**Kick-off memo: twin-robot carton loading cell**

We need a stainless pick-and-place cell in which two four-axis delta robots load loose food bars from a running product belt into cartons on a second belt. The buyer is a line integrator, who fits each cell to one bakery's site and changes grippers and carton formats there.

- **Volume and cost:** 40 cells a year, at a works cost of about €90,000.
- **Duty:** 140 bars a minute per cell. Bars weigh 70 g, measure 110 x 40 x 14 mm and lie at any angle. Place them within 2 mm. Each robot must carry 1 kg.
- **Products:** arrive from the right, spread over 450 mm, at up to 25 m/min. The upstream belt ends 2,100 mm from the cell's centre, 868 mm high.
- **Cartons:** arrive from the left, 780 mm high, at up to 15 m/min. They are 90 to 150 mm wide and up to 110 mm high. Width is reset by hand.
- **Room:** 4.0 m along the line, 1.8 m deep with doors shut, 3.0 m high. At most 1,200 kg.
- **Supply:** 400 V three-phase, 25 A; air at 6 bar.
- **Washing:** hosed nightly, 40 K above room temperature. IP65 up to 1.5 m, IP54 above.
- **People:** operators must reach both belts right up to the cell's end walls. ISO 13857 and ISO 13855 apply. Doors stay locked until everything stands still. People lean on conveyor ends with 500 N and on the operator panel with 200 N.
- **Collisions:** running again within five minutes, without tools at the robot.

We are a mid-sized machine builder with our own machining, sheet metal, welding and assembly. Regular suppliers cover castings, forgings, mouldings, extrusions, printed parts, gears, springs, plastics, coatings and electronics.

**Design reasoning**

**What 140 bars a minute asks**

One robot would have 60 / 140 = 0.43 s a bar. The longest crossing, from the front of the product belt to the middle of a wide carton, is about 630 mm. At 6 g it takes 2 x √(0.63 / 59) = 0.21 s, so going and returning use up 0.41 s before any lift. Two robots have 0.86 s each, which leaves time to lift, grip and release.

I estimate 2.2 kg moving at the wrist: 1 kg of load plus platform, gripper and half the rods and shaft. At 10 g that is 2.2 x 98 = 216 N.

**Two lanes under two hanging robots**

The belts could cross, but then each robot would share only a small square with both. I run them side by side in opposite directions, with the carton belt behind and lower. The robots hang in line, 946 mm apart, so nothing stands on the floor between belts and doors.

The frame is 1,880 x 1,550 x 2,200 mm, welded mostly from stainless box section. Bolted aluminium profile would need less welding, but its slots hold wash water. The low sills are square tubes set on edge, so that water runs off. Posts are 90 x 110 x 4 mm.

**Keeping hands out without hoods**

An open notch for products would need about 850 mm of distance. Hoods that long would cover the belts that operators must reach. Moving the robots back 850 mm from both ends would leave 180 mm of the cell. The guards therefore go inside the walls.

- **Products** pass under a clear 20 mm plate, which leaves a slot 18 mm high and 125 mm long. A slot of that height needs 120 mm.
- **Cartons** need an opening that an arm also passes. A light curtain at x = 912 mm watches it, and a clear tunnel ends at x = 600 mm. When a hand breaks it, the robots brake, and after a set delay the relay cuts the drives. The curtain's 10 ms and the relay's 15 ms come first, so a delay of 0.15 s would need 2,000 x 0.175 = 350 mm, and only 312 mm is there. I set the delay to 0.125 s, which needs 2,000 x 0.15 = 300 mm. At 6 g a robot brakes in half a crossing, about 0.10 s; if the test shows more than the delay allows, the robots must run slower, at a cost in rate. A shutter on the carton guide closes the notch beside the carton.

**Shoulder motors up in the dry**

A 40:1 reducer at each shoulder is the obvious drive. It would have to carry about 250 N m at peak, and would sit low over the food. I put the motors in a closed head above 1,955 mm and let a toothed rack pull on each arm.

A 750 W servomotor with a 7.2 N m peak drives a 4:1 gearbox and a pinion of 15 mm pitch radius. At 90 % efficiency the rack gives 7.2 x 0.9 x 4 / 0.015 = 1,730 N. On a lever of about 145 mm that makes 250 N m. The gearbox itself sees only 26 N m, so a small catalogue size will do, and that helps the cost aim.

Sideways loads ask for most, because the rods lean only about 29 degrees from upright. One pair then carries 216 / (1.5 x 0.48) = 300 N, which takes up to 300 x 0.31 = 93 N m at the shoulder, with the inertia of arm and motor on top. With the arm straight down the rack's lever shrinks to 55 mm and about 95 N m of peak torque is left. The controller therefore eases 1 kg to 6 g beyond a radius of 400 mm.

The rack leans as the arm swings, so a saddle rocks about the pinion and holds the rack in mesh with two rollers. Pinion and rack are 420 stainless with hardened teeth. Buffers stop the rack at both ends.

**Arms and rods that may come off**

The forked upper arms are 310 mm long and the carbon-tube rods 735 mm. Bolted ball joints would break something in a collision. Here, open acetal cups sit on 12 mm balls and springs pull each pair of rods together, so a crash lifts the cups off and a hand puts them back. I estimate that the springs hold up to 440 N at 35 degrees of skew, where 1 kg asks for 360 N.

**Turning the bar**

A fourth motor on the platform would add mass and a flexing cable. It stays in the head instead, and turns the tool through two universal joints, a telescopic shaft and a short toothed belt. Its 0.64 N m through 5:1 gives about 3 N m. A hexagon bar slides in an acetal sleeve and leaves about 0.6 degrees of play each way, or 0.6 mm at the end of a 110 mm bar.

**Belts that meet their neighbours**

The product belt reaches out to the upstream conveyor and turns there on a 20 mm nose roller, which keeps the gap small for short bars. Drums of 120 mm at 80 and 53 rpm give 30 and 20 m/min.

A person leaning on the nose, with about 40 kg of conveyor 0.7 m out, makes roughly 880 N m about the support. Two 20 mm stays act at 0.53 m, so each takes 0.83 kN.

A handwheel moves the carton guide 2 mm a turn. A chain turns a second spindle 1,320 mm upstream, which keeps the rail parallel.

**Panes in a hot wash**

Polycarbonate grows 0.000065 x 1,632 x 40 = 4.2 mm between the outer screws of a rear pane, the widest. Each fixed pane hangs from its top row in level slots and floats round 10 mm bushes in 17 mm holes, which give 7 mm over a span. Panes are 8 mm thick; the upper one at the right end is 12 mm, because an elbow passes 25 mm behind it.

**Making forty a year**

Frame tubes are sawn, and plates and cases are laser-cut and folded, so a new site layout needs no tooling. The tub under each head would take a 75 kg block to mill (590 x 590 x 80 mm). I sand-cast it in A356 and machine only its two faces, slots and holes. The 240 upper arms a year are investment-cast in A356. Moulded carbon arms would be lighter, but cost more in tools and labour. Draft and cores shape the sand castings, and stock is left only where they are faced.

Motors, gearboxes, bearings, belts, valves, vacuum pump, locks and controls are bought.

**Cables, assembly and service**

Every motor is fixed, so no cable flexes. One conduit feeds each head, and a vacuum hose follows a rod to the platform. The panel's cables run inside the end beam and post.

The frame is welded first. Complete heads come in through the door opening and are lifted to the roof. The carton conveyor and its tunnels follow, then the product conveyor, platforms and rods, roof equipment, panel, panes and doors. With a head's lid off, a nipple on each saddle takes food-grade grease.

**Check against the brief**

- **Rate, 1 kg load:** to be tested, above all near the edge of reach.
- **Placing within 2 mm:** to be tested. Tool play takes 0.6 mm, and frame sway adds to it.
- **Bars:** met. 14 mm passes under the 18 mm slot, and the belt is 450 mm wide.
- **Belt speeds:** met, 30 and 20 m/min.
- **Handover:** met. The nose ends just short of 2,100 mm; the belts are 868 and 779.5 mm high.
- **Cartons:** met, 80 to 170 mm wide under a 132 mm opening.
- **Room:** met, about 3.56 x 1.61 x 2.68 m with motors, handles and signal tower.
- **Mass:** about 1,000 kg by estimate; to be weighed.
- **Supply:** about 22 A by sum; to be tested. Air at 6 bar feeds the valve pilots and the blow-off; how much they use must still be worked out.
- **Washing:** to be tested, mainly where the racks leave the heads.
- **Reach to both belts:** met. Throat plates and tunnels don't stand out past the end walls.
- **ISO 13857 at the product slot:** to be measured on each cell. It is 125 mm long against 120, but beside the belt it is 19.5 mm high, and 20 mm is the limit.
- **ISO 13855 at the cartons:** to be tested. 300 mm is needed and 312 mm is there; the 12 mm to spare is worth only 6 ms.
- **Doors:** two bolts hold them until standstill; to be tested.
- **Leaning:** the nose stays hold. Each buckles at π² x 193,000 x 7,850 / 920² = 17,700 N and takes 830 N. The bolted nose joint, the 3 mm rails that the stays stand on, the product belt's drive end, both ends of the carton conveyor and the panel are to be tested.
- **Collision recovery:** to be tested.
- **Cost:** not costed. Small gearboxes, sand castings and untooled sheet work serve it, but parts and hours must be priced against the €90,000 before release.

Some weak spots remain. The racks run bare above the food, and the felt wipers don't reach into the tooth gaps, so grease can fall on the bars. That stays open: each rack needs a bellows or a drip guard below the tub before any cell is released, and neither is in the model yet. Robot reach is cut to 330 mm toward the end walls. Bars over 16 mm high would need the throat plates off and long hoods on.

**A hand quicker than the robots**

The relay gives the robots 0.125 s to brake before it cuts the drives. No cell may be released until that setting has been checked and the stop has been timed at both carton tunnels.

design.py (build123d, millimetres) builds the pieces and their assembly, and ends with product, the parts list, where each made piece names the folder of its shop programs. Its other words: bodies: what moves as one, the first standing still; joins: how the copies of a body hold; joints: a tree, each at 0 in the pose drawn; stops: copies that meet at the end of a range; loops: pins that close a linkage; couples: gears, screws, belts and cables; springs: their two ends; cables: drawn only; order: each copy with the way it comes from, and how far; show: about six seconds of the product at work; yearly: how many are made in a year; spec: the ratings, loads, sizes and flows of such a product; drives: what moves each axis; tools: tool points with their payload; tolerances: datums, sizes and fits that matter, by piece. Part 1 of 7:

FILE: design.py
"""Stainless pick-and-place cell with two four-axis delta robots over a product belt and a carton belt."""

import math
from collections import defaultdict, namedtuple
from contextlib import contextmanager
from itertools import product as pairs

from build123d import *

# x runs along the belts from the middle of the cell, y from the front of the posts to the back.

# ---------------------------------------------------------------- frame
CELL_L, CELL_D, CELL_H = 1880, 1550, 2200
POST_W, POST_D, POST_Z, BEAM_H = 90, 110, 160, 140
TUBE_WALL, LIGHT_WALL = 4, 3
CAP_T, FOOT_PLATE_T = 4, 20
FOOT_D, FOOT_CONE_H, FOOT_H, FOOT_THREAD = 95, 50, 215, 20
SPAN_X, SPAN_Y = CELL_L - 2 * POST_W, CELL_D - 2 * POST_D
POST_X, POST_YS = (CELL_L - POST_W) / 2, (POST_D / 2, CELL_D - POST_D / 2)
POST_L = CELL_H - CAP_T - POST_Z - FOOT_PLATE_T
SILL, SILL_Y, SILL_Z = 50, 70, 210  # a square tube on edge, so that water runs off
RAIL_H, RAIL_D, RAIL_LIP, RAIL_T, RAIL_X, RAIL_Z, MID_RAIL_Z = 140, 70, 32, 3, 930, 235, 1275
RAIL_SLOT, RAIL_SLOT_W, RAIL_SLOT_PITCH, RAIL_SLOTS = 32, 9, 50, 25
GUSSET_W, GUSSET_H, GUSSET_Z = 110, 200, 1275
CROSSBEAM, CROSSBEAM_X, CROSSBEAM_Z = 60, 890, 620
UPRIGHT_W, UPRIGHT_D, UPRIGHT_Z, UPRIGHT_L, UPRIGHT_PITCH = 45, 28, 170, 580, 25
UPRIGHT_YS = (140, 376, 722, 1410)
TRESTLE, TRESTLE_Y, TRESTLE_L, TRESTLE_XS = 40, 195, 555, (-846, 880, -1120)
BEARER_W, BEARER_H, BEARER_YS = 60, 100, (205, 1095)
HEAD_LUG_L, HEAD_LUG_H, HEAD_LUG_T, HEAD_LUG_Z, HEAD_SHIM_T = 75, 64, 10, 2140, 2
DECK_L, DECK_Y, DECK_D, DECK_T = 1700, 1075, 465, 6
TAB, TAB_T, TAB_HOLE, PANE_TAB_L, PANE_TAB_HOLE = 36, 6, 22, 48, 34
REAR_RAIL_Y, REAR_RAIL_Z = CELL_D - SILL / 2 - 2, 700  # carries both rear panes, behind the conveyors
SHIM, SHIM_T = 15, 1.5  # what drops into a weldment has this much room on each side, and is shimmed at its screws

# ---------------------------------------------------------------- guards and doors
PANE_T, PANE_GAP, PANE_R = 8, 3, 6
INFEED_PANE_T = 12  # an elbow passes 25 behind this pane
PANE_BUSH_D, PANE_FLANGE, PANE_FLANGE_T, PANE_SLEEVE_L = 10, 25, 2, 8.4
PANE_HOLE, PANE_SLOT_W = 17, 11  # 7 of play over a span: 3 for the welded frame, and 3.2 for the sheet to grow in a wash 40 K hotter
UPPER_GUARD_Z, LOWER_GUARD_Z, REAR_GUARD_Z = (880, 2057), (272, 615), (250, 2057)
TOP_TAB_Z = CELL_H - BEAM_H - PANE_TAB_HOLE
UPPER_TAB_ZS, INFEED_TAB_Z, LOWER_TAB_ZS = (1050, 1685, TOP_TAB_Z), 1225, (330, 566)
REAR_TAB_ZS, REAR_FOOT_TAB_Z, REAR_TAB_X = (1190, 1610), 305, 270
GUARD_NOTCHES, GUARD_NOTCH_H = ((210, 747), (800, 1015)), 32
MIDDLE_TAB_ZS, GUARD_PAD_AT, GUARD_PAD_W, GUARD_PAD_L, MOTOR_CABLE_AT, CABLE_NOTCH = (680, 840), (700, 668), 25, 60, (185, 785), (760, 680, 712)
DOOR_Z, DOOR_H, DOOR_PANE_Y, DOOR_PANE_X, DOOR_SWING = 1120, 1810, 4, (4, 812), 115
DOOR_STOP_L, DOOR_STOP_T, DOOR_STOP_ROOM = 28, 10, 14
HINGE_X, HINGE_Y, HINGE_TUBE_D, HINGE_TUBE_WALL, HINGE_PIN_D = 830, 16, 28, 2, 12
HINGE_PLUG_L, HINGE_PIN_L, HINGE_SHIM_T = 20, 24, 2
HINGE_BLOCK_L, HINGE_BLOCK_W, HINGE_BLOCK_H, HINGE_BLOCK_BOLTS = 66, 28, 25, (22, 38)
STILE_W, STILE_D, STILE_X, STILE_Z, STILE_L, DOOR_TOP = 40, 20, 26, 225, 1825, 2056
DOOR_SCREW_ZS, DOOR_SHOE_ZS = (-825, -275, 275, 825), (-875, 905)
HANDLE_X, HANDLE_Z, HANDLE_D, HANDLE_SPAN, HANDLE_REACH = 60, 1045, 20, 260, 46
HANDLE_PLATE_W, HANDLE_PLATE_H, HANDLE_PLATE_T = 74, 290, 3
CATCH_Y, CATCH_Z, CATCH_X, INTERLOCK_X = 44, 1985, 26, 98
DOOR_SENSOR_AT, LOCK_AT, LOCK_D, LOCK_STROKE = (-70, 2025), (63, 24, 1980), 10, 10
TAG_SIZE, TAG_Z, TAG_SCREW_ZS, LAP_H, LAP_REACH = (32, 24, 60), 1928, (1937, 1961), 40, 20
FOOT_LOCK_AT, FOOT_LOCK_SIZE, FOOT_LOCK_Z, FOOT_LOCK_SCREW_ZS = (53, 285), (44, 28, 95), 250, (260, 335)  # behind the stiles; the bolt's y and z
TONGUE_H, TONGUE_SCREW_PITCH, FOOT_LAP_Z = 32, 18, 380

# ---------------------------------------------------------------- operator panel
PANEL_X, PANEL_Y, PANEL_Z, PANEL_W, PANEL_H, PANEL_D, PANEL_T = 1202, 20, 1436, 424, 451, 80, 2
BEZEL_W, BEZEL_H, BEZEL_T, BEZEL_Z, SCREEN_W, SCREEN_H = 392, 354, 5, 30, 300, 225
PANEL_WINDOW, PANEL_BOLTS, DOUBLER_T = (350, 310), (372, 334), 8
BUTTON_XS, BUTTON_Z, STOP_X, BUTTON_HOLE = (-173, -123, -83, -43, -3, 36, 76, 116), -190, 170, 22.3
PANEL_ARM_L, PANEL_ARM_W, PANEL_ARM_H, PANEL_ARM_BOLTS, PANEL_PAD_T = 40, 50, 150, 100, 10
PANEL_RIM_W, PANEL_RIM_T, PANEL_SCREW_INSET, PANEL_SCREW_PITCH, DRAIN_HOLE, DRAIN_AT = 16, 6, 11, (160, 170), 12, 20
PANEL_CABLES = ((9, -4.5, 0), (5, 4.5, -3.5), (5, 4.5, 3.5))  # touch panel, emergency stop, and reset with door request: diameter, place in a grommet

# ---------------------------------------------------------------- conveyors
BED_Y, BED_W, BED_Z, BED_T, BELT_W, BELT_T = 215, 500, 866.5, 2, 450, 1.5  # every roller's face is at least 22 wider than the belt
SIDE_T, SIDE_Z, SIDE_X = 6, 790, (-1270, 1315)
DRUM_D, DRUM_WALL, DRUM_L, DRUM_X, DRUM_DISC_T, DRUM_SHAFT_D = 120, 4, 476, -1340, 6, 25
DRUM_Z = BED_Z - DRUM_D / 2
RETURN_D, RETURN_Z, RETURN_XS = 30, 808, (-1201, 626, 1101)
TIE_D, TIE_Z, TIE_XS = 20, 843, (-1201, -120, 1045)
NOSE_D, NOSE_X = 20, 2086
NOSE_ROLLERS, NOSE_COLLAR_D, NOSE_COLLAR_L = 4, 14, 8
TENSION_D, BACK_ROLLER_AT, TENSION_AT = 50, (1860, 798), (1800, 761)  # the belt runs round them in an S
JACK_BLOCK, JACK_BLOCK_T, JACK_LUG_T, JACK_OFFSET, JACK_L = 30, 15, 10, 10, 70
DRUM_CROWN = 0.7  # taken off the radius over the outer quarters, which keeps a belt in the middle
TENSION_TAKE_UP, TAIL_TAKE_UP = (-35, 10), (-12, 12)  # the slots in which the belts are tracked, and tightened by up to 1 %
NIP_BAR_D, NIP_BARS = 12, ((-1224, 800), (1078, 814))  # keep fingers out of the return rollers that lie outside the guards
NIP_REACH, NIP_GAP = 24, 4  # a bed ends so far from its drum's axis, which leaves 3 between the two; a guard ends so far from a belt
NOSE_ROOT, NOSE_BELLY, NOSE_BELLY_Z = 1130, (1400, 1915), 730
FLOOR_ANGLE, FLOOR_RAMP_L, FLOOR_TAB_XS, FLOOR_RAMP_TAB, FLOOR_DRAIN_XS, FLOOR_DRAIN = 32.5, 210, (1440, 1660), 70, (1500, 1600), (4, 300)
NOSE_BOLTS = list(pairs((1159, 1292), (811, 841)))
COVER_X, COVER_Z, COVER_T, COVER_GAP = (1390, 1928), (726, 864), 2, 22
COVER_BOLTS = list(pairs((1410, 1908), (757, 811)))
BEARING_PLATE_X, BEARING_PLATE_Z, GEAR_FLANGE_BOLTS, FLANGE_BEARING_BOLTS = (-1408, -1178), (742, 862), 72, 99
EDGE_GUIDE_W, EDGE_GUIDE_H, EDGE_GUIDE_X, EDGE_GUIDE_SCREW_XS = 10, 12, (-900, 1383), (-784, 216, 1216)
NOSE_CHEEK_T, NOSE_CHEEK_AT, NOSE_CHEEK_SCREWS = 3, (1954, 802), ((1962, 810), (2032, 854), (2052, 854), (2072, 854))
STAY_D, STAY_TIE_D, ROD_END_REACH, ROD_END_W, STAY_LUG_T = 20, 12, 48, 12, 8
NOSE_STAY_TIES, DRIVE_STAY_TIES = (0.43, 0.57), (0.25,)  # shares of a stay's length
STAY_FOOT, NOSE_STAY_TOP, DRIVE_STAY_TOP, DRIVE_STAY_YS = (965, 228), (1725, 746), (1120, 715), (300, 490)
CARTON_Y, CARTON_W, CARTON_BELT_W, CARTON_X, CARTON_Z = 805, 205, 170, (-1075, 1190), 650
CARTON_PLATE_X, CARTON_PLATE_BOLTS = (1110, 1330), list(pairs((1130, 1170), (675, 751)))
CARTON_DRUM_X, CARTON_TAIL_X, CARTON_DRUM_Z, CARTON_DRUM_L, CARTON_LUG_X = 1260, -1030, 718, 178, 900
CARTON_BED_Z = CARTON_DRUM_Z + DRUM_D / 2
ADJUST_X, ADJUST_Z, ADJUST_D, ADJUST_PITCH, ADJUST_Y, HANDWHEEL_D = 720, 697, 16, 2, (140, 1130), 125
CARRIAGE_W, CARRIAGE_T, CARRIAGE_Y, CARRIAGE_TOP, GUIDE_ROD_X, GUIDE_ROD_L = 120, 40, 1040, 800, 40, 130
CARRIAGE_SLOT_W, CARRIAGE_FLOAT = 16.1, 0.5  # one rod leads a carriage; the other runs in a level slot, so that the acetal can grow and shrink
GUIDE_X, GUIDE_H, GUIDE_REACH, FLARE_L, FLARE_ANGLE, FLARE_R = (-930, 1170), 30, 110, 150, 15, 30
CARRIAGE_XS, SLAVE_Y = (ADJUST_X, ADJUST_X - 1320), 780  # 348 links of chain 05B lie round two sprockets of 18 teeth
SPROCKET_D, SPROCKET_HUB_D, SPROCKET_L, CHAIN_W, CHAIN_H = 39, 30, 18, 3, 7
SENSOR_ROD_D, SENSOR_ROD_L, SENSOR_ROD_X, SENSOR_ROD_YS, SENSOR_Z, SENSOR_ARM_D, SENSOR_ARM_L = 20, 513, -876, (762, 1030), 940, 12, 120

# ---------------------------------------------------------------- guards inside the notches
GUARD_ROOM = 4  # between these and the end panes, the carton belt and the carton guide
THROAT_L, THROAT_T, THROAT_GAP, THROAT_EAR = 125, 20, 18, 25  # the gap is over the belt; a finger slot of ISO 13857
THROAT_BAR_W, THROAT_BAR_H, THROAT_BAR_L, THROAT_SCREW_PITCH = 16, 40, 88, 52
TUNNEL_MOUTH_X, TUNNEL_FOOT_Z, TUNNEL_SCREW_Z, TUNNEL_SILL_L = 600, 732, 757, 250  # the mouth keeps the distance of ISO 13855 from the curtain
TUNNEL_FRONT_SCREW_XS, EXIT_REAR_SCREW_X = (640, 800), 873
CURTAIN_SIZE, CURTAIN_Z, CURTAIN_SCREW_ZS, CURTAIN_GRIP, CURTAIN_LENS_W, CURTAIN_LEAD = (16, 32, 215), 705, (738, 764), 20, 8, 26
SHUTTER_W = 120

# ---------------------------------------------------------------- robots: axes and links
ROBOT_XS, ROBOT_Y, ARM_ANGLES = (-473, 473), 650, (0, 120, 240)
PIVOT_R, PIVOT_Z, ARM_L, ARM_POSE, ARM_UP, ARM_DOWN = 110, 1675, 310, 22, 40, 90
ROD_L, BALL_SPAN, WRIST_R, BALL_D = 735, 84, 42, 12
ELBOW_R = PIVOT_R + ARM_L * math.cos(math.radians(ARM_POSE))
ELBOW_Z = PIVOT_Z + ARM_L * math.sin(math.radians(ARM_POSE))
PLATFORM_Z = ELBOW_Z - math.sqrt(ROD_L**2 - (ELBOW_R - WRIST_R) ** 2)
TOOL_OFFSET, TOOL_ANGLE = 45, 60

# head
HEAD_W, HEAD_D, HEAD_Z, HEAD_H, HEAD_T, BASE_T = 620, 660, 1955, 393, 2, 15
BASE_Z = HEAD_Z + BASE_T
LID_H, LID_GAP = 22, 1
GASKET_T, GASKET_W, WASHER_T = 2.5, 38, 1.6  # a lid comes down on washers, and squeezes its foam by 36 %
FAN, FAN_WINDOW, FAN_DEPTH, OUTLET_DEPTH, HEAD_FAN_AT, HEAD_EARTH_AT = 109, 92, 25, 10, (200, 2260), (110, 270)
HANGER_W, HANGER_D, HANGER_T, HANGER_L, HANGER_COLUMNS, HANGER_PITCH = 50, 80, 4, 360, (36, 64), 20
TUB_W, TUB_H, TUB_R, HUB_H, HUB_ROOT_R, HUB_TIP_R, HUB_HOLE = 590, 40, 24, 40, 70, 48, 140
TUB_WALL, HUB_FLOOR, TUB_BOSS_D, DRAFT = 7, 10, 48, 2
LEG_R, LEG_L, LEG_WALL, LEG_END, LEG_CORE_D, LEG_DOWEL_R = 2 * PIVOT_R, 182, 6, 12, 20, 17
LEG_ROWS = ((0, 50), (90, 65), (160, 80), (LEG_L, 90))  # height over the pivot block, width across flats
LEG_Z = HEAD_Z - TUB_H - HUB_H - LEG_L
BLOCK_H, BLOCK_R, BLOCK_FACE, BLOCK_FACE_W = 34, 27, 41, 26
STOP_D, STOP_L, STOP_R, STOP_T, STOP_LEAN = 8, 142, 126, 88, 10
BULKHEAD_XS, BULKHEAD_R, BULKHEAD_T = (-46, -16, 26), 52, 3

# shoulder drive
MODULE, PINION_TEETH, GEARBOX_RATIO, BACKLASH = 1.5, 20, 4, 0.04
PINION_R, PINION_AT, PINION_SHANK_D, PINION_END = MODULE * PINION_TEETH / 2, (188, 2015), 14, 79
KEY_W, KEY_L, KEY_AT, KEY_DEPTH = 5, 22, 60, 3
RACK, RACK_GROUND, RACK_TEETH_FROM, RACK_GAPS, RACK_PIN_D = 16, 0.2, 195, 66, 8
BUFFER_L, BUFFER_W, BUFFER_H, BUFFER_CAP_T, OVERTRAVEL, PAD_SHIM_T = 44, 30, 20, 8, 1, 0.5
CAP_SINK, CAP_SINK_D = 4, 15  # the cap's screw lies in a counterbore, to stay under the lid
LIFT_BUFFER_D, LIFT_BUFFER_R, LIFT_BUFFER_SPAN, LIFT_PLATE, LIFT_PLATE_T, LIFT_SLOT = 25, 177, 58, 90, 8, (48, 18)
WIPER_R, WIPER_W, WIPER_GAP, WIPER_SCREW_XS, FELT, FELT_T = 58, 30, 1, (-5, 9), 24, 5
ZERO_PIN_D, ZERO_PIN_AT = 4, (-24, 13)
NIPPLE_X, NIPPLE_THREAD, NIPPLE_THREAD_L, GREASE_WAY = 9, 6, 5.5, 3
RACK_OFFSET = PINION_R + RACK / 2 - MODULE
SADDLE_T, SADDLE_L, SADDLE_R, SADDLE_WAY, SADDLE_PLAY, PAD_T, PAD_BOLTS = 32, 56, 26, 34.5, 0.1, 16, (23, 46)
TRACK_ROLLER, TRACK_ROLLER_YS = (6, 19, 12), (-12, 12)
SADDLE_BEARING, SADDLE_SEAT, PINION_WASHER = (25, 37, 7), 36.98, (9, 28, 3)  # 6805 in a seat N7; washer ISO 7094 for M8
BRACKET_T, BRACKET_W, BRACKET_FOOT, BRACKET_EAR, BRACKET_BOLTS, BRACKET_DOWELS = 20, 72, 120, 20, 96, 50
GEARBOX, GEARBOX_PILOT, GEARBOX_BOLTS, GEARBOX_TOP = 70, 40, 42, 97
WIPER_REACH = round(math.sqrt(WIPER_R**2 - (PINION_AT[1] - BASE_Z) ** 2)) + WIPER_GAP
TUB_SLOT = (146, 238, 36, 12)  # for a rack: from, to, width, corner
BASE_SLOT = (PINION_AT[0] - WIPER_REACH, PINION_AT[0] + WIPER_REACH, WIPER_W + 2 * WIPER_GAP, 3.5)
Servo = namedtuple("Servo", "flange pilot bolt_circle bolt shaft shaft_l stator_l brake_l encoder_l")
SHOULDER_SERVO, ROTARY_SERVO = Servo(80, 70, 90, 5, 19, 35, 98, 34, 26), Servo(60, 50, 70, 4, 14, 30, 78, 0, 26)
ROTARY_RATIO, ROTARY_BOLTS, ROTARY_TOP = 5, 54, 75
DRIVE_XS, DRIVE_Y, DRIVE_SIZE = (-262, -200, -138, -76), 262, (50, 80, 170)
BOARD_W, BOARD_D, BOARD_T, BOARD_R, BOARD_AT, BOARD_BOLTS, BOARD_LIFT = 100, 70, 1.6, 2, (215, -265), (90, 60), 10
BOARD_SUPPLY, BOARD_OUTPUTS, BOARD_SIGNAL = (-32, 28), [(22 * k - 14, 28) for k in range(3)], (28, -28)
PLUG_AT, PLUG_WINDOW, PLUG_BOLTS = (40, 2060), (64, 35), (83, 32)  # heavy-duty housing of size 10 B

# upper arm, rods and platform
EYE_D, EYE_W, EYE_Y, PIVOT_BEARING, PIVOT_FLANGE = 32, 12, 146, (10, 22, 6), (25, 1.5)  # F6900
FORK_ROWS = ((6, 138, 6, 12), (60, 100, 8, 13), (150, 36, 10, 15), (196, 3, 9, 15))  # x, y, half width, half height
BOOM_ROWS = ((168, 9, 10), (182, 16, 18), (205, 16, 19), (250, 12, 16), (ARM_L, 10, 12))  # x, half width, half height
WEB_T, WEB_X, LUG_AT, LUG_R, CHEEK_T, CHEEK_GAP, CHEEK_END = 6, 118, (140, 46), 11, 6.5, 17, 228
TIP_D, STUD_REACH, STUD_NECK, STUD_ROOT, STUD_THREAD, STUD_THREAD_L = 28, 20, 7, 11, 6, 11
STUD_HEXAGON, STUD_HEXAGON_H = 14, 4.5
TIP_CHAMFER = 2  # lets the sockets' necks pass when the rods skew
RELIEF_X, RELIEF_R, RELIEF_FLOOR = 265, 20, -11.5  # a hollow under the boom takes the rod spring when the arm is fully raised
LOBE_W = BALL_SPAN - 2 * STUD_REACH
ROD_D, ROD_BORE, SOCKET_R, SOCKET_NECK, SOCKET_L, SOCKET_SPIGOT = 14, 11, 11.5, 10, 63, 22
LINER_D, LINER_H, SOCKET_FACE, SOCKET_LIP = 14, 7.5, 1, -1.5  # the lip ends short of the ball's middle, so that a crash lifts the cup off
SPRING_AT, HOSE_D, HOSE_BORE, HOSE_OFFSET, HOSE_CLIP_ATS = 50, 14, 10, 17, (170, 430)
ANCHOR_OFFSET, ANCHOR_D, ANCHOR_L, HOOK_SLOT, HOOK_SLOT_FLOOR = 3.5, 3, 10, (21, 4), -2
SPRING_L = BALL_SPAN - 2 * ANCHOR_OFFSET
SPRING_D, SPRING_WIRE, SPRING_COILS, SPRING_FREE = 15, 2.5, 14, 62
PLATFORM_T, LOBE_D, NECK_W, PLATFORM_HUB_D, PILLAR_R, PILLAR_L = 12, 14, 18, 34, 24, 24
TOOL_PLATE_T, SPINDLE_BEARING, STEM_BEARING, BRIDGE_BEARING = 10, (8, 16, 5), (10, 22, 6), (12, 24, 6)  # 688, 6900, 6901
TOOL_PLATE_Z = PLATFORM_Z - PLATFORM_T / 2 - PILLAR_L - TOOL_PLATE_T
PULLEY_D, PULLEY_FLANGE, PULLEY_H, TOOL_BELT_W, TOOL_BELT_T = 27.5, 32, 12, 9, 1.7  # HTD 5M, 18 teeth
BRIDGE_L, BRIDGE_W, BRIDGE_WAY, BRIDGE_GAP, BRIDGE_T, FLAT_DEPTH, FLAT_L = 30, 55, 35, 13, 7.5, 0.5, 8
INLET_D, INLET_H, INLET_PILOT, INLET_BOLTS, INLET_PORT_Z, BARB_D = 24, 18, 1.5, 32, 11, 8
STEM_D, STEM_SHANK, STEM_BORE, STEM_COLLAR, STEM_L = 12, 10, 6, 18, 102
STEM_FLANGE, STEM_FLANGE_T, STEM_PILOT_L, PILOT_FLAT_DEPTH, PILOT_FLAT_L, GRIPPER_SEAL = 16, 4, 10, 1, 6, (8, 1.5)
CUP_BAR_L, CUP_BAR_W, CUP_BAR_H, CUP_SPAN, CUP_D, CUP_H, G18 = 64, 20, 25, 36, 28, 18, (9.728, 0.907)  # G1/8

# rotary shaft
CARDAN_Z, CARDAN_D, CARDAN_L, CARDAN_BORE, CARDAN_SEAT, CARDAN_PIN = 1905, 18, 26, 8, 12, 3  # DIN 808
LOW_CARDAN_Z = PLATFORM_Z + PLATFORM_T / 2 + 1 + CARDAN_L
SHAFT_D, SHAFT_BORE, SHAFT_L, SLEEVE_D, SLEEVE_L, SLEEVE_GUIDE = 18, 12, 560, 24, 80, 40
HEXAGON, HEXAGON_L, PISTON_L = 10, 570, 8
SLEEVE_PLAY = 0.08  # on the bare bar, whose hard anodising takes 0.025 of it

# ---------------------------------------------------------------- roof
VALVE_RACK_XS, VALVE_RACK_L, VALVE_RACK_H, VALVE_RACK_D, VALVE_RACK_T, TRUNK_D = (-388, 475), 430, 95, 55, 3, 38
VALVE_XS, VALVE_Z, VALVE_SIZE, MANIFOLD_X, MANIFOLD_SIZE = (-150, 58), 62, (86, 50, 66), -30, (220, 44, 45)
TOWER_Y, TOWER_D, TOWER_H, TOWER_PLATE, REGULATOR_AT = 320, 36, 470, (270, 200, 6), (-56, 226)
PUMP_AT, PUMP_SIZE, FILTER_AT = (551, 1235), (362, 200, 235), (255, 1200)
CONTROL_AT, CONTROL_SIZE, CONTROL_T = (255, 1443), (1010, 190, 235), 2
CONTROL_FAN_XS, CONTROL_FAN_Z, GLAND_HOLE = (-32, 620), 150, 16.2
CONDUIT_D, CONDUIT_Y, CONDUIT_XS = 60, 1402, [x + PLUG_AT[0] for x in ROBOT_XS]
CAMERA_Y, CAMERA_Z = 465, 2125


# ================================================================ helpers
PX, NX, PY, NY, UP, DOWN = (1, 0, 0), (-1, 0, 0), (0, 1, 0), (0, -1, 0), (0, 0, 1), (0, 0, -1)
ON, UNDER = (Align.CENTER, Align.CENTER, Align.MIN), (Align.CENTER, Align.CENTER, Align.MAX)
SIDES = (-1, 1)
PITCH = {3: 0.5, 4: 0.7, 5: 0.8, 6: 1, 8: 1.25, 10: 1.5, 12: 1.75, 16: 2, 20: 2.5}  # ISO metric coarse
CLEAR = {3: 3.4, 4: 4.5, 5: 5.5, 6: 6.6, 8: 9, 10: 11, 12: 13.5}  # ISO 273 medium
LEAD_IN = 0.4
Bore = namedtuple("Bore", "kind d depth at along blind pitch lead", defaults=(False, 0, 0))


def polar(r, degrees, z=None):
    point = (r * math.cos(math.radians(degrees)), r * math.sin(math.radians(degrees)))
    return point if z is None else (*point, z)


def grid(w, h, z=None, centre=(0, 0)):
    """The corners of a rectangle; a side of 0 leaves two."""
    points = sorted({(centre[0] + i * w / 2, centre[1] + j * h / 2) for i, j in pairs(SIDES, SIDES)})
    return points if z is None else [(*p, z) for p in points]


def drilled(d, depth, points, along=DOWN, blind=False):
    return [Bore("drill", d, depth, p, along, blind) for p in points]


def reamed(d, depth, points, along=DOWN, blind=False, lead=0):
    return [Bore("ream", d, depth, p, along, blind, lead=lead) for p in points]


def tapped(d, depth, points, along=DOWN, blind=False, pitch=None):
    return [Bore("tap", d, depth, p, along, blind, pitch or PITCH[d]) for p in points]


def core_of(hole):
    """Diameter and depth of the drilled hole under a thread or a reamed seat."""
    if hole.kind == "tap":
        return round(hole.d - hole.pitch + 0.01, 1), hole.depth + hole.blind * math.ceil(2 * hole.pitch + 0.5)
    if hole.kind == "ream":
        return round(hole.d - (0.2 if hole.d < 13 else 0.5), 1), hole.depth + hole.blind
    return hole.d, hole.depth


def cut_holes(holes):
    for hole in holes:
        with Locations(Plane(hole.at, z_dir=hole.along)):
            for d, depth in {(hole.d, hole.depth), core_of(hole)}:
                Cylinder(d / 2, depth, align=ON, mode=Mode.SUBTRACT)
        if hole.lead:
            cut_lead_in(hole.d, hole.at, hole.along, hole.lead)


def cut_lead_in(d, at, along=DOWN, size=LEAD_IN):
    with Locations(Plane(at, z_dir=along)):
        Cone(d / 2 + size, d / 2 - size, 2 * size, align=ON, mode=Mode.SUBTRACT)


def cut_seat(d, depth, at, along=DOWN):
    """A bore with a shoulder and a lead-in."""
    rod(d, 0, depth, at, along, Mode.SUBTRACT)
    cut_lead_in(d, at, along)


def threads(holes):
    return [{"male": False, "d": h.d, "pitch": h.pitch, "from": h.at, "to": tuple(Vector(h.at) + Vector(h.along) * h.depth)} for h in holes if h.kind == "tap"]


def male(d, start, end, pitch=None):
    return [{"male": True, "d": d, "pitch": pitch or PITCH[d], "from": (0, 0, start), "to": (0, 0, end)}]


def outline(points, plane=Plane.XY):
    """A face through corners (x, y); (x, y, r) is a corner rounded by r."""
    with BuildSketch() as sketch:
        with BuildLine():
            Polyline(*[p[:2] for p in points], close=True)
        make_face()
        for x, y, r in (p for p in points if len(p) > 2):
            fillet(sketch.vertices().sort_by_distance((x, y, 0))[0], r)
    face = sketch.face()
    return plane * (face if face.normal_at().Z > 0 else -face)


def half_section(points):
    """The half section of a turned piece, through (radius, z); (radius, z, R) is reached along an arc, convex for R > 0."""
    with BuildSketch() as sketch:
        with BuildLine():
            for a, b in zip(points, points[1:] + points[:1]):
                RadiusArc(a[:2], b[:2], -b[2]) if len(b) > 2 else Line(a[:2], b[:2])
        make_face()
    return Plane.XZ * sketch.face()


def fold_section(points, t, plane=Plane.XY):
    """The section of a strip that is folded at these corners of its outside; the metal lies to the left, and the inner radius is t."""
    ways = [(Vector(b) - Vector(a)).normalized() for a, b in zip(points, points[1:])]
    lefts = [Vector(-w.Y, w.X) for w in ways]
    inner = [Vector(p) + (a + b) * (t / (1 + a.dot(b))) for p, a, b in zip(points, lefts[:1] + lefts, lefts + lefts[-1:])]
    bent = range(1, len(points) - 1)
    return outline([(*p, 2 * t) if k in bent else p for k, p in enumerate(points)] + [(p.X, p.Y, t) if k in bent else (p.X, p.Y) for k, p in enumerate(inner)][::-1], plane)


def box_section(w, h, wall):
    with BuildSketch() as sketch:
        RectangleRounded(w, h, 2 * wall)
        RectangleRounded(w - 2 * wall, h - 2 * wall, wall, mode=Mode.SUBTRACT)
    return sketch.sketch


def rounded(w, h, r, z=0, centre=(0, 0)):
    return outline([(centre[0] + i * w / 2, centre[1] + j * h / 2, r) for i, j in ((-1, -1), (1, -1), (1, 1), (-1, 1))], Plane.XY.offset(z))


def hexagon(across, z=0):
    return outline([polar(across / math.sqrt(3), 60 * k) for k in range(6)], Plane.XY.offset(z))


def slot(a, b, w):
    """A slot between two centres."""
    with BuildSketch() as sketch:
        SlotCenterPoint((Vector(a) + Vector(b)) / 2, b, w)
    return sketch.face()


def fold_tray(w, d, h, t):
    """An open tray on z = 0. The flanges reach into the corners, which are welded and ground."""
    bend, gap = 2 * t, 0.3
    for across, along, plane, reach in ((w, d, Plane.XZ, t + gap), (d, w, Plane.YZ, t)):
        section = fold_section([(-across / 2, h), (-across / 2, 0), (across / 2, 0), (across / 2, h)], t, plane)
        extrude(section, along / 2 - bend, both=True)
        for side in SIDES:
            edge = [(side * across / 2, bend + t), (side * across / 2, h), (side * (across / 2 - t), h), (side * (across / 2 - t), bend + t)]
            extrude(outline(edge, plane), along / 2 - reach, both=True)


def rod(d, start, end, at=(0, 0, 0), along=UP, mode=Mode.ADD):
    """A cylinder from start to end along a line through at."""
    with Locations(Plane(at, z_dir=along).offset(min(start, end))):
        Cylinder(d / 2, abs(end - start), align=ON, mode=mode)


def block(x, y, z, mode=Mode.ADD):
    """A box between these limits."""
    with Locations((sum(x) / 2, sum(y) / 2, sum(z) / 2)):
        Box(*(abs(b - a) for a, b in (x, y, z)), mode=mode)


def keyway(floor, z, w, length):
    """The floor of a keyway (DIN 6885) that opens toward +x in a shaft along z."""
    with BuildSketch() as sketch:
        SlotOverall(length, w)
    return Plane((floor, 0, z), x_dir=UP, z_dir=PX) * sketch.face()


def belt_section(wheels, t):
    """A belt round wheels (x, y, r), given anticlockwise; a negative r runs on the belt's back."""
    wires = []
    for out in (t, 0):
        rounds = [(Vector(x, y), r + out if r > 0 else r - t + out) for x, y, r in wheels]
        runs = []
        for (a, ra), (b, rb) in zip(rounds, rounds[1:] + rounds[:1]):
            way = (b - a).normalized().rotate(Axis.Z, math.degrees(math.asin((ra - rb) / (b - a).length)))
            right = Vector(way.Y, -way.X)
            runs.append((a + right * ra, b + right * rb, way))
        edges = []
        for (start, end, way), (onward, _, _) in zip(runs, runs[1:] + runs[:1]):
            edges += [Edge.make_line(start, end), Edge.make_tangent_arc(end, way, onward)]
        wires.append(Wire(edges))
    return Face(wires[0], wires[1:])


def gear_section(module, teeth, backlash):
    """Involute teeth of 20 degrees, with a gap on the x axis."""
    pitch, pressure = module * teeth / 2, math.radians(20)
    base, tip, root = pitch * math.cos(pressure), pitch + module, pitch - 1.25 * module
    involute = lambda angle: math.tan(angle) - angle
    radii = [base + (tip - base) * k / 4 for k in range(5)]
    gaps = [math.degrees(math.pi / 2 / teeth + backlash / 2 / pitch - involute(pressure) + involute(math.acos(min(base / r, 1)))) for r in radii]
    step = 360 / teeth
    with BuildSketch() as sketch:
        with BuildLine():
            for k in range(teeth):
                for side in SIDES:
                    Line(polar(root, k * step + side * gaps[0]), polar(base, k * step + side * gaps[0]))
                    Spline(*[polar(r, k * step + side * gap) for r, gap in zip(radii, gaps)])
                CenterArc((0, 0), root, k * step - gaps[0], 2 * gaps[0])
                CenterArc((0, 0), tip, k * step + gaps[-1], step - 2 * gaps[-1])
        make_face()
    return sketch.face()


# ================================================================ standard parts
KEY_SIZE = {3: 2.5, 4: 3, 5: 4, 6: 5, 8: 6, 10: 8, 12: 10}


def cut_socket(across, top, depth):
    extrude(hexagon(across, top), -depth, mode=Mode.SUBTRACT)


def shank(d, length):
    return [(0, -length), (d / 2 - d / 10, -length), (d / 2, d / 10 - length), (d / 2, 0)]


def make_cap_screw(d, length):  # ISO 4762
    head = {3: 5.5, 4: 7, 5: 8.5, 6: 10, 8: 13, 12: 18}[d] / 2
    with BuildPart() as p:
        revolve(half_section([*shank(d, length), (head, 0), (head, 0.9 * d), (head - d / 10, d), (0, d)]), Axis.Z)
        cut_socket(KEY_SIZE[d], d, 0.55 * d)
    return p.part


def make_button_screw(d, length):  # ISO 7380
    head, high = {3: 5.7, 4: 7.6, 5: 9.5, 6: 10.5, 8: 14}[d] / 2, 0.55 * d
    with BuildPart() as p:
        revolve(half_section([*shank(d, length), (head, 0), (head, 0.15 * high), (0.42 * d, high, head * 1.2), (0, high)]), Axis.Z)
        cut_socket({3: 2, 4: 2.5, 5: 3, 6: 4, 8: 5}[d], high, 0.6 * high)
    return p.part


def make_hex_bolt(d, length):  # ISO 4017
    across, high = {6: (10, 4), 8: (13, 5.3), 10: (16, 6.4)}[d]
    with BuildPart() as p:
        revolve(half_section([*shank(d, length), (0, 0)]), Axis.Z)
        extrude(hexagon(across), high)
    return p.part


def make_shoulder_screw(d, length):  # ISO 7379
    head, high, thread, thread_l = {8: (13, 5.5, 6, 11), 10: (16, 7, 8, 13)}[d]
    with BuildPart() as p:
        rod(head, 0, high)
        rod(d - 0.02, -length, 0)
        rod(thread, -length - thread_l, -length)
        cut_socket(d / 2, high, 0.6 * high)
    return p.part


def make_nut(d, across, high, nylon=0):
    with BuildPart() as p:
        extrude(hexagon(across), high)
        if nylon:
            rod(0.85 * across, high, high + nylon)
        rod(d, 0, high + nylon, mode=Mode.SUBTRACT)
    return p.part


CLINCH = {4: (5.4, 7.9), 5: (6.4, 8.7)}  # hole, body


def make_clinch_nut(d):
    hole, body = CLINCH[d]
    with BuildPart() as p:
        revolve(half_section([(d / 2, -0.9), (hole / 2, -0.9), (hole / 2, 0), (body / 2, 0), (body / 2, 2), (d / 2, 2)]), Axis.Z)
    return p.part


RIVET_NUT_D, RIVET_NUT_L, RIVET_NUT_THREAD_L = 9, 14, 8


def make_rivet_nut():  # as bought, without the bulge that setting raises behind the wall
    plain = RIVET_NUT_THREAD_L - RIVET_NUT_L
    with BuildPart() as p:
        revolve(half_section([(3, -RIVET_NUT_L), (RIVET_NUT_D / 2, -RIVET_NUT_L), (RIVET_NUT_D / 2, 0), (3.6, 0), (3.6, plain), (3, plain)]), Axis.Z)
    return p.part


def make_gland():  # M16, for cables of 4.5 to 10
    with BuildPart() as p:
        extrude(hexagon(19), 3.5)
        revolve(half_section([(0, -8), (8, -8), (8, 0), (7.6, 0), (7.6, 5.5), (10.6, 5.5), (10.6, 19), (7.6, 25), (0, 25)]), Axis.Z)
        rod(10.2, -8, 25, mode=Mode.SUBTRACT)
    return p.part


def make_grease_nipple():  # DIN 71412 A; without its ball and spring
    with BuildPart() as p:
        revolve(half_section([*shank(NIPPLE_THREAD, NIPPLE_THREAD_L), (2.25, 4.5), (3.25, 6.5), (2.25, 9.5), (0, 9.5)]), Axis.Z)
        extrude(hexagon(7), 3)
        rod(2, -NIPPLE_THREAD_L, 7, mode=Mode.SUBTRACT)
    return p.part


def make_set_screw(d, length):  # ISO 4026
    with BuildPart() as p:
        revolve(half_section([*shank(d, length), (0, 0)]), Axis.Z)
        cut_socket(d / 2, 0, d / 2)
    return p.part


def make_dowel(d, length):  # ISO 2338
    with BuildPart() as p:
        Cylinder(d / 2, length, align=ON)
        chamfer(p.edges().filter_by(GeomType.CIRCLE), d / 10)
    return p.part


def make_spring_pin(d, length):  # ISO 8752, as fitted
    with BuildPart() as p:
        add(make_dowel(d, length))
        rod(0.6 * d, 0, length, mode=Mode.SUBTRACT)
        block((0, d), (-0.1, 0.1), (0, length), Mode.SUBTRACT)
    return p.part


def make_ring(bore, d, length):
    """A plain ring or spacer on z = 0."""
    with BuildPart() as p:
        Cylinder(d / 2, length, align=ON)
        Cylinder(bore / 2, length, align=ON, mode=Mode.SUBTRACT)
    return p.part


def make_slotted_shim():
    """The slot opens toward -x."""
    with BuildPart() as p:
        Box(SHIM, SHIM, SHIM_T, align=ON)
        extrude(slot((-SHIM, 0), (0, 0), CLEAR[6]), SHIM_T, mode=Mode.SUBTRACT)
    return p.part


def race(bearing):
    return bearing[0] + 0.32 * (bearing[1] - bearing[0])


def seat_of(bearing):
    """A bore that grips the outer ring, M7."""
    return bearing[1] - 0.01


def make_inner_ring(bearing):
    return make_ring(bearing[0], race(bearing), bearing[2])


def make_outer_ring(bearing, flange=None):
    with BuildPart() as p:
        Cylinder(bearing[1] / 2, bearing[2], align=ON)
        if flange:
            rod(flange[0], bearing[2] - flange[1], bearing[2])
        Cylinder(race(bearing) / 2 + 0.05, bearing[2], align=ON, mode=Mode.SUBTRACT)
    return p.part


def make_flanged_bush(bore, d, length):
    """The flange stands on z = 0, the sleeve hangs under it."""
    with BuildPart() as p:
        revolve(half_section([(bore / 2 + 0.03, -length), (d / 2, -length), (d / 2, 0), (d / 2 + 3, 0), (d / 2 + 3, 1), (bore / 2 + 0.03, 1)]), Axis.Z)
    return p.part


def make_key(w, h, length):  # DIN 6885 A
    with BuildPart() as p:
        with BuildSketch():
            SlotOverall(length, w)
        extrude(amount=h)
    return p.part


def make_o_ring(bore, cord):
    with BuildPart() as p:
        Torus((bore + cord) / 2, cord / 2)
    return p.part


# ================================================================ robot: head
LEG_ANGLES = [a + 60 for a in ARM_ANGLES]
LEG_POINTS = [polar(LEG_R, a) for a in LEG_ANGLES]
BASE_W, BASE_D = HEAD_W - 2 * (HEAD_T + SHIM_T), HEAD_D - 2 * (HEAD_T + SHIM_T)  # the gap to the case is sealed with silicone
BRACKET_Y = SADDLE_T / 2 + 1
HANGER_SCREW_XS = (HEAD_W / 2 - 38, HEAD_W / 2 - 22)
SIDE_SCREW_YS = (-110, 110)
LID_SCREWS = [(x, s * (HEAD_D / 2 - HEAD_T - TAB_HOLE)) for x in (-200, 200) for s in SIDES]


def by_arm(points, z, angles=ARM_ANGLES):
    """Points (outward, sideways) of one arm's place, for all three arms."""
    return [tuple(Vector(x, y, z).rotate(Axis.Z, a)) for a in angles for x, y in points]


def rack_slots(size):
    near, far, w, r = size
    return [Rot(0, 0, a) * rounded(far - near, w, r, 0, ((near + far) / 2, 0)) for a in ARM_ANGLES]


def module_screws(size, centre=(0, 0), z=0):
    return grid(0, size[1] + 16, z, centre)


LIFT_BUFFERS = grid(0, LIFT_BUFFER_SPAN, centre=(LIFT_BUFFER_R, 0))
TIE_HOLES = drilled(CLEAR[12], BASE_T, [(*p, BASE_T) for p in LEG_POINTS])
BASE_HOLES = [
    *TIE_HOLES,
    *tapped(8, BASE_T, by_arm(grid(BRACKET_BOLTS, 0, centre=(PINION_AT[0], BRACKET_Y + BRACKET_T / 2)), BASE_T)),
    *reamed(6, BASE_T, by_arm(grid(BRACKET_DOWELS, 0, centre=(PINION_AT[0], BRACKET_Y + BRACKET_T / 2)), BASE_T)),
    *reamed(6, BASE_T, by_arm([(LEG_R + LEG_DOWEL_R, 0)], BASE_T, LEG_ANGLES[::2])),
    *tapped(5, BASE_T, grid(ROTARY_BOLTS, ROTARY_BOLTS, BASE_T)),
    *tapped(4, BASE_T, [p for x in DRIVE_XS for p in module_screws(DRIVE_SIZE, (x, DRIVE_Y), BASE_T)]),
    *tapped(3, BASE_T, grid(*BOARD_BOLTS, BASE_T, BOARD_AT)),
    *tapped(6, BASE_T, [(*HEAD_EARTH_AT, BASE_T), *by_arm(LIFT_BUFFERS, BASE_T)]),
]
BASE_EDGE_HOLES = [
    *[h for s in SIDES for h in tapped(6, 16, [(k * x, s * BASE_D / 2, BASE_T / 2) for x in HANGER_SCREW_XS for k in SIDES], (0, -s, 0), True)],
    *[h for s in SIDES for h in tapped(6, 16, [(s * BASE_W / 2, y, BASE_T / 2) for y in SIDE_SCREW_YS], (-s, 0, 0), True)],
]

def make_base_plate():
    with BuildPart() as p:
        extrude(rounded(BASE_W, BASE_D, 4), BASE_T)
        extrude(rack_slots(BASE_SLOT), BASE_T, mode=Mode.SUBTRACT)
        rod(GEARBOX_PILOT, 0, BASE_T, mode=Mode.SUBTRACT)
        cut_holes(BASE_HOLES + BASE_EDGE_HOLES)
    return p.part


TUB_DEPTH, DRAFT_LEAN = TUB_H + HUB_H, math.tan(math.radians(DRAFT))
TUB_RIM_HOLES = reamed(6, 10, by_arm([(LEG_R + LEG_DOWEL_R, 0)], 0, LEG_ANGLES[::2]), blind=True)
TUB_TIE_HOLES = drilled(CLEAR[12], TUB_DEPTH, [(*p, 0) for p in LEG_POINTS])
TUB_LEG_HOLES = reamed(6, 10, by_arm(grid(0, 2 * LEG_DOWEL_R, centre=(LEG_R, 0)), -TUB_DEPTH, LEG_ANGLES), UP, True)
STOP_WAY = (math.sin(math.radians(STOP_LEAN)), 0, -math.cos(math.radians(STOP_LEAN)))
STOP_HOLES = [
    h for a in ARM_ANGLES
    for h in reamed(STOP_D, HUB_FLOOR + 4, by_arm(grid(0, 2 * STOP_T, centre=(STOP_R + 2 * STOP_WAY[0], 0)), -TUB_DEPTH + 2 * STOP_WAY[2], [a]), tuple(-Vector(STOP_WAY).rotate(Axis.Z, a)))
]


def hub_section(r, z):
    """A triangle whose round corners stand on the three legs."""
    return outline([(*polar(LEG_R + 2 * r, a), r) for a in LEG_ANGLES], Plane.XY.offset(z))


def tub_section(inset, z):
    across = TUB_W - 2 * inset + 2 * DRAFT_LEAN * z
    return rounded(across, across, TUB_R - inset, z)


def make_tub_skin(stock=0):
    """With stock on the rim and under the hub."""
    slope = (HUB_ROOT_R - HUB_TIP_R) / HUB_H
    with BuildPart() as p:
        loft([tub_section(0, stock), tub_section(0, -TUB_H)])
        fillet(p.edges().group_by(Axis.Z)[0], 6)
        loft([hub_section(HUB_ROOT_R, -TUB_H), hub_section(HUB_TIP_R - slope * stock, -TUB_DEPTH - stock)])
    return p.part


def make_tub_room(stock=0):
    """The hollow round the three bosses, which a sand core forms."""
    floor, low = TUB_WALL - TUB_H, HUB_FLOOR - TUB_DEPTH
    with BuildPart() as p:
        loft([tub_section(TUB_WALL, stock), tub_section(TUB_WALL, floor)])
        fillet(p.edges().group_by(Axis.Z)[0], 3)
        loft([hub_section(HUB_ROOT_R - 4, floor), hub_section(HUB_TIP_R - 3, low)])
        with Locations([(*point, low) for point in LEG_POINTS]):
            Cone(TUB_BOSS_D / 2 - DRAFT_LEAN * low, TUB_BOSS_D / 2 - DRAFT_LEAN * stock, stock - low, align=ON, mode=Mode.SUBTRACT)
        fillet(p.faces().sort_by(Axis.Z)[0].edges(), 4)
    return p.part


def make_tub():
    with BuildPart() as p:
        add(make_tub_skin())
        add(make_tub_room(), mode=Mode.SUBTRACT)
        rod(HUB_HOLE, -TUB_DEPTH, 0, mode=Mode.SUBTRACT)
        extrude(rack_slots(TUB_SLOT), -TUB_DEPTH, mode=Mode.SUBTRACT)
        cut_holes(TUB_RIM_HOLES + TUB_TIE_HOLES + TUB_LEG_HOLES + STOP_HOLES)
    return p.part


LEG_TOP_HOLES = reamed(6, 8, grid(0, 2 * LEG_DOWEL_R, LEG_L), blind=True)
LEG_FOOT_HOLES = reamed(6, 8, grid(0, 2 * LEG_DOWEL_R, 0), UP, True)


def leg_section(across, z):
    return outline([(*polar(across / math.sqrt(3), 30 + 60 * k), across / 4) for k in range(6)], Plane.XY.offset(z))


def make_leg_skin(stock=0):
    rows = [(-stock, LEG_ROWS[0][1]), *LEG_ROWS, (LEG_L + stock, LEG_ROWS[-1][1])] if stock else LEG_ROWS
    with BuildPart() as p:
        loft([leg_section(across, z) for z, across in rows], ruled=True)
    return p.part


def make_leg_room(prints=0):
    """The hollow of a leg, which a sand core forms."""
    low, high = LEG_ROWS[0][1] / 2 - LEG_WALL, LEG_ROWS[2][1] / 2 - LEG_WALL
    neck = LEG_CORE_D / 2
    with BuildPart() as p:
        revolve(half_section([(0, -prints), (neck, -prints), (neck, LEG_END), (low + 2, LEG_END + 12), (high, LEG_ROWS[2][0]), (neck, LEG_L - LEG_END), (neck, LEG_L + prints), (0, LEG_L + prints)]), Axis.Z)
    return p.part


def make_leg():
    with BuildPart() as p:
        add(make_leg_skin())
        add(make_leg_room(), mode=Mode.SUBTRACT)
        cut_holes(LEG_TOP_HOLES + LEG_FOOT_HOLES)
    return p.part


BLOCK_PIVOT_Z = PIVOT_Z - LEG_Z
BLOCK_HOLES = tapped(12, BLOCK_H, [(0, 0, 0)]) + reamed(6, 8, grid(0, 2 * LEG_DOWEL_R, 0), blind=True)
BLOCK_PIVOT_HOLES = [h for a in (150, 210) for h in tapped(8, 15, [polar(BLOCK_FACE, a, BLOCK_PIVOT_Z)], polar(-1, a, 0), True)]
BULKHEAD_SCREWS = grid(0, 22, centre=(15, 0))
BLOCK_UNDER_HOLES = tapped(5, 10, [(*p, -BLOCK_H) for p in BULKHEAD_SCREWS], UP, True)


def pivot_block_outline():
    face = [tuple(Vector(BLOCK_FACE, s * BLOCK_FACE_W / 2).rotate(Axis.Z, 150))[:2] for s in SIDES]
    half = [(BLOCK_R, BLOCK_R - 6, 14), (*face[0], 2), (*face[1], 2)]
    return outline(half + [(x, -y, r) for x, y, r in half[::-1]])


def make_pivot_block():
    """Carries the pivots of two neighbouring arms; x points away from the robot's axis."""
    with BuildPart() as p:
        extrude(pivot_block_outline(), -BLOCK_H)
        cut_holes(BLOCK_HOLES + BLOCK_PIVOT_HOLES + BLOCK_UNDER_HOLES)
    return p.part


BULKHEAD_HOLES = drilled(8.2, BULKHEAD_T, [(BULKHEAD_R, BULKHEAD_XS[0], BULKHEAD_T)]) + drilled(20.2, BULKHEAD_T, [(BULKHEAD_R, x, BULKHEAD_T) for x in BULKHEAD_XS[1:]])


def make_bulkhead_plate():
    wide = BULKHEAD_XS[2] + 22
    with BuildPart() as p:
        extrude(outline([(5, -20, 4), (BULKHEAD_R - 14, -wide - 10, 8), (BULKHEAD_R + 18, -wide - 10, 8), (BULKHEAD_R + 18, wide, 8), (BULKHEAD_R - 14, wide, 8), (5, 20, 4)]), BULKHEAD_T)
        cut_holes(BULKHEAD_HOLES + drilled(CLEAR[5], BULKHEAD_T, [(*q, BULKHEAD_T) for q in BULKHEAD_SCREWS]))
    return p.part


def make_bulkhead_union(d, tail):
    """The hexagon stands on z = 0; a tail of the hose's bore points each way."""
    with BuildPart() as p:
        with BuildSketch():
            RegularPolygon(0.65 * d + 1, 6)
        extrude(amount=0.5 * d)
        rod(d, -BULKHEAD_T - 0.5 * d, 0)
        rod(tail, -1.5 * d, 1.6 * d)
        rod(0.75 * tail, -1.5 * d, 1.6 * d, mode=Mode.SUBTRACT)
    return p.part


def make_tail_cap(tail):
    """Pushed over a tail that ends at z = 0."""
    with BuildPart() as p:
        rod(tail + 2.4, -tail, 1.2)
        rod(0.96 * tail, -tail, 0, mode=Mode.SUBTRACT)
    return p.part


def make_stop_rod():
    """Two hang over each arm, and keep it off the tub while its rack is unpinned. In use its travel ends at the rack's buffers"""
    with BuildPart() as p:
        Cylinder(STOP_D / 2, STOP_L, align=ON)
    return p.part


def make_stop_cap():
    with BuildPart() as p:
        revolve(half_section([(0, 0), (STOP_D / 2 - 0.1, 0), (STOP_D / 2 - 0.1, -12), (6, -12), (6, 0), (0, 6, 6)]), Axis.Z)
    return p.part


def wall_holes(window):
    """The front wall's holes; it runs along y = -HEAD_D / 2 and on round the right-hand corner."""
    return [
        *drilled(CLEAR[6], HEAD_T, [(k * x, -HEAD_D / 2, BASE_T / 2) for x in HANGER_SCREW_XS for k in SIDES], PY),
        *drilled(CLEAR[6], HEAD_T, [(HEAD_W / 2, y, BASE_T / 2) for y in SIDE_SCREW_YS], NX),
        *drilled(CLINCH[4][0], HEAD_T, [(x - PLUG_AT[0], -HEAD_D / 2, z + PLUG_AT[1] - HEAD_Z) for x, z in grid(*PLUG_BOLTS) if window], PY),
    ]


def make_head_wall(window=False):
    with BuildPart() as p:
        extrude(fold_section([(-HEAD_W / 2, -HEAD_D / 2), (HEAD_W / 2, -HEAD_D / 2), (HEAD_W / 2, HEAD_D / 2 - HEAD_T)], HEAD_T), HEAD_H)
        if window:  # for the connector, the fan and its outlet
            fans = [((FAN_WINDOW, FAN_WINDOW), (s * HEAD_FAN_AT[0], HEAD_FAN_AT[1])) for s in SIDES]
            extrude([Plane.XZ * rounded(*size, 3, HEAD_D / 2, (-x, z - HEAD_Z)) for size, (x, z) in [(PLUG_WINDOW, PLUG_AT), *fans]], HEAD_T, dir=PY, mode=Mode.SUBTRACT)
        cut_holes(wall_holes(window))
    return p.part


def make_head_front_wall():
    return make_head_wall()


def make_head_rear_wall():
    return make_head_wall(window=True)


HANGER_ROWS = [HANGER_PITCH * (k + 0.5) - HANGER_L / 2 for k in range(HANGER_L // HANGER_PITCH)]
HANGER_HOLE, HANGER_BOLT_ZS = 10, (-HANGER_PITCH, HANGER_PITCH)
HANGER_Z = HEAD_Z + HANGER_L / 2 - 5
HANGER_SCREW_Z = HANGER_Z - HEAD_Z - BASE_T / 2


def make_hanger():
    """An angle with two columns of holes, by which the head is set to height; both ends are alike."""
    with BuildPart() as p:
        extrude(fold_section([(0, HANGER_D), (0, 0), (HANGER_W, 0)], HANGER_T), HANGER_L / 2, both=True)
        cut_holes(drilled(HANGER_HOLE, HANGER_T, [(0, y, z) for y in HANGER_COLUMNS for z in HANGER_ROWS], PX))
        cut_holes(drilled(CLEAR[6], HANGER_T, [(HEAD_W / 2 - x, 0, s * HANGER_SCREW_Z) for x in HANGER_SCREW_XS for s in SIDES], PY))
    return p.part


def make_head_shim():
    """Pushed in between hanger and lug; as many are taken as the welded frame leaves room for."""
    with BuildPart() as p:
        extrude(rounded(40, HEAD_LUG_H, 3), HEAD_SHIM_T)
        extrude([slot((-30, y), (0, y), HANGER_HOLE) for y in HANGER_BOLT_ZS], HEAD_SHIM_T, mode=Mode.SUBTRACT)
    return p.part


LID_W, LID_D = HEAD_W + 2 * (2 * HEAD_T + LID_GAP), HEAD_D + 2 * (2 * HEAD_T + LID_GAP)
LID_HOLES = drilled(CLEAR[6], HEAD_T, [(*q, 0) for q in LID_SCREWS], UP)


def make_head_lid():
    with BuildPart() as p:
        fold_tray(LID_W, LID_D, LID_H, HEAD_T)
        cut_holes(LID_HOLES)
    return p.part


def make_lid_gasket(w=HEAD_W, d=HEAD_D, screws=LID_HOLES):
    with BuildPart() as p:
        extrude(rounded(w, d, 4), GASKET_T)
        extrude(rounded(w - 2 * GASKET_W, d - 2 * GASKET_W, 10), GASKET_T, mode=Mode.SUBTRACT)
        cut_holes(drilled(12.2, GASKET_T, [hole.at for hole in screws], UP))
    return p.part


def make_vent(depth):
    """A filter fan or its outlet, which snaps into a square window; the wall's outside is z = 0."""
    half = FAN_WINDOW / 2 - 0.1
    with BuildPart() as p:
        extrude(rounded(FAN, FAN, 6), 6)
        extrude(rounded(2 * half, 2 * half, 3), -depth)
        extrude(rounded(2 * half - 3, 2 * half - 3, 2), -depth, mode=Mode.SUBTRACT)
        for s in SIDES:
            extrude(outline([(s * half, -HEAD_T), (s * (half + 0.7), -HEAD_T), (s * half, -HEAD_T - 5)], Plane.XZ), 8, both=True)
        with Locations([(0, y, 3) for y in range(-36, 37, 12)]):
            Box(80, 7, 6, mode=Mode.SUBTRACT)
    return p.part


def make_head_connector():
    """Bulkhead housing on z = 0, with its hood; the conduit leaves toward -y, from an enlarger in the M40 entry."""
    with BuildPart() as p:
        extrude(rounded(PLUG_BOLTS[0] + 12, PLUG_BOLTS[1] + 18, 5), 5)
        extrude(rounded(PLUG_WINDOW[0] + 6, PLUG_WINDOW[1] + 8, 8, 5), 72)
        extrude(rounded(PLUG_WINDOW[0] - 4, PLUG_WINDOW[1] - 4, 3), -12)
        rod(40, 20, 30, (0, 0, 44), NY)
        rod(CONDUIT_D + 4, 30, 50, (0, 0, 44), NY)
        cut_holes(drilled(CLEAR[4], 5, grid(*PLUG_BOLTS, 5)))
    return p.part


def make_module(size):
    """A cased electrical unit with a screw ear at each end and two rows of terminals on top."""
    w, d, h = size
    with BuildPart() as p:
        extrude(rounded(w, d, 3), h - 8)
        block((-10, 10), (-d / 2 - 14, d / 2 + 14), (0, 3))
        for side in SIDES:
            block((4 - w / 2, w / 2 - 4), (side * (d / 2 - 18), side * (d / 2 - 6)), (h - 8, h))
        cut_holes(drilled(CLEAR[4], 3, module_screws(size, z=3)))
    return p.part


def make_brake_board():
    with BuildPart() as p:
        extrude(rounded(BOARD_W, BOARD_D, BOARD_R), BOARD_T)
        cut_holes(drilled(3.2, BOARD_T, grid(*BOARD_BOLTS, BOARD_T)))
    return p.part


# ================================================================ robot: shoulder drive
BRACKET_DROP = PINION_AT[1] - BASE_Z
NOSE_BORE, NOSE_SHOULDER, NOSE_L = 20, 28, 1 + SADDLE_BEARING[2]
GEARBOX_SCREWS = grid(GEARBOX_BOLTS, GEARBOX_BOLTS)
BRACKET_FOOT_HOLES = drilled(CLEAR[8], BRACKET_EAR, [(x, -BRACKET_DROP, -BRACKET_T / 2) for x, _ in grid(BRACKET_BOLTS, 0)], PY)
BRACKET_DOWEL_HOLES = reamed(6, 10, [(x, -BRACKET_DROP, -BRACKET_T / 2) for x, _ in grid(BRACKET_DOWELS, 0)], PY, True)
BRACKET_SINK, BRACKET_SINK_D, PILOT_DEPTH = 6, 10, 3.5


def bracket_outline():
    half = [(BRACKET_FOOT / 2, -BRACKET_DROP), (BRACKET_FOOT / 2, BRACKET_EAR - BRACKET_DROP, 2), (BRACKET_W / 2, BRACKET_EAR - BRACKET_DROP, 5.5), (BRACKET_W / 2, GEARBOX / 2, 8)]
    return outline(half + [(-x, *rest) for x, *rest in half[::-1]])


def make_gear_bracket():
    """Carries the gearbox on its back, and the saddle's bearing on its nose."""
    with BuildPart() as p:
        extrude(bracket_outline(), -BRACKET_T)
        rod(NOSE_SHOULDER, 0, 1)
        rod(SADDLE_BEARING[0], 1, NOSE_L)
        chamfer(p.edges().sort_by(Axis.Z)[-1], LEAD_IN)
        rod(NOSE_BORE, -BRACKET_T, NOSE_L, mode=Mode.SUBTRACT)
        rod(GEARBOX_PILOT, -BRACKET_T, PILOT_DEPTH - BRACKET_T, mode=Mode.SUBTRACT)
        cut_holes(drilled(BRACKET_SINK_D, BRACKET_SINK, [(*q, 0) for q in GEARBOX_SCREWS]) + drilled(CLEAR[5], BRACKET_T, [(*q, 0) for q in GEARBOX_SCREWS]))
        cut_holes(BRACKET_FOOT_HOLES + BRACKET_DOWEL_HOLES)
    return p.part


RACK_BACK = RACK / 2 - RACK_GROUND
PAD_FACE = RACK_OFFSET + RACK / 2 + 1.5
SADDLE_BACK = PAD_FACE - PAD_SHIM_T
SADDLE_FLOOR = RACK_OFFSET - RACK / 2 - 0.5
SADDLE_PAD_HOLES = tapped(4, 10, [(-SADDLE_BACK, y, z + SADDLE_T / 2) for z, y in grid(*PAD_BOLTS)], PX, True)
SADDLE_WIPER_HOLES = tapped(4, 8, [(x, -SADDLE_L / 2, SADDLE_T / 2) for x in WIPER_SCREW_XS], PY, True)
SADDLE_ZERO_HOLE = reamed(ZERO_PIN_D, SADDLE_T, [(*ZERO_PIN_AT, SADDLE_T)])  # a gauge pin through saddle and rack sets the encoder's zero
NIPPLE_AT = (NIPPLE_X, SADDLE_L / 2, SADDLE_T / 2)  # food-grade (NSF H1) grease for the room round the pinion
SADDLE_GREASE_HOLES = drilled(GREASE_WAY, 15, [NIPPLE_AT], NY) + tapped(NIPPLE_THREAD, 7, [NIPPLE_AT], NY, True)
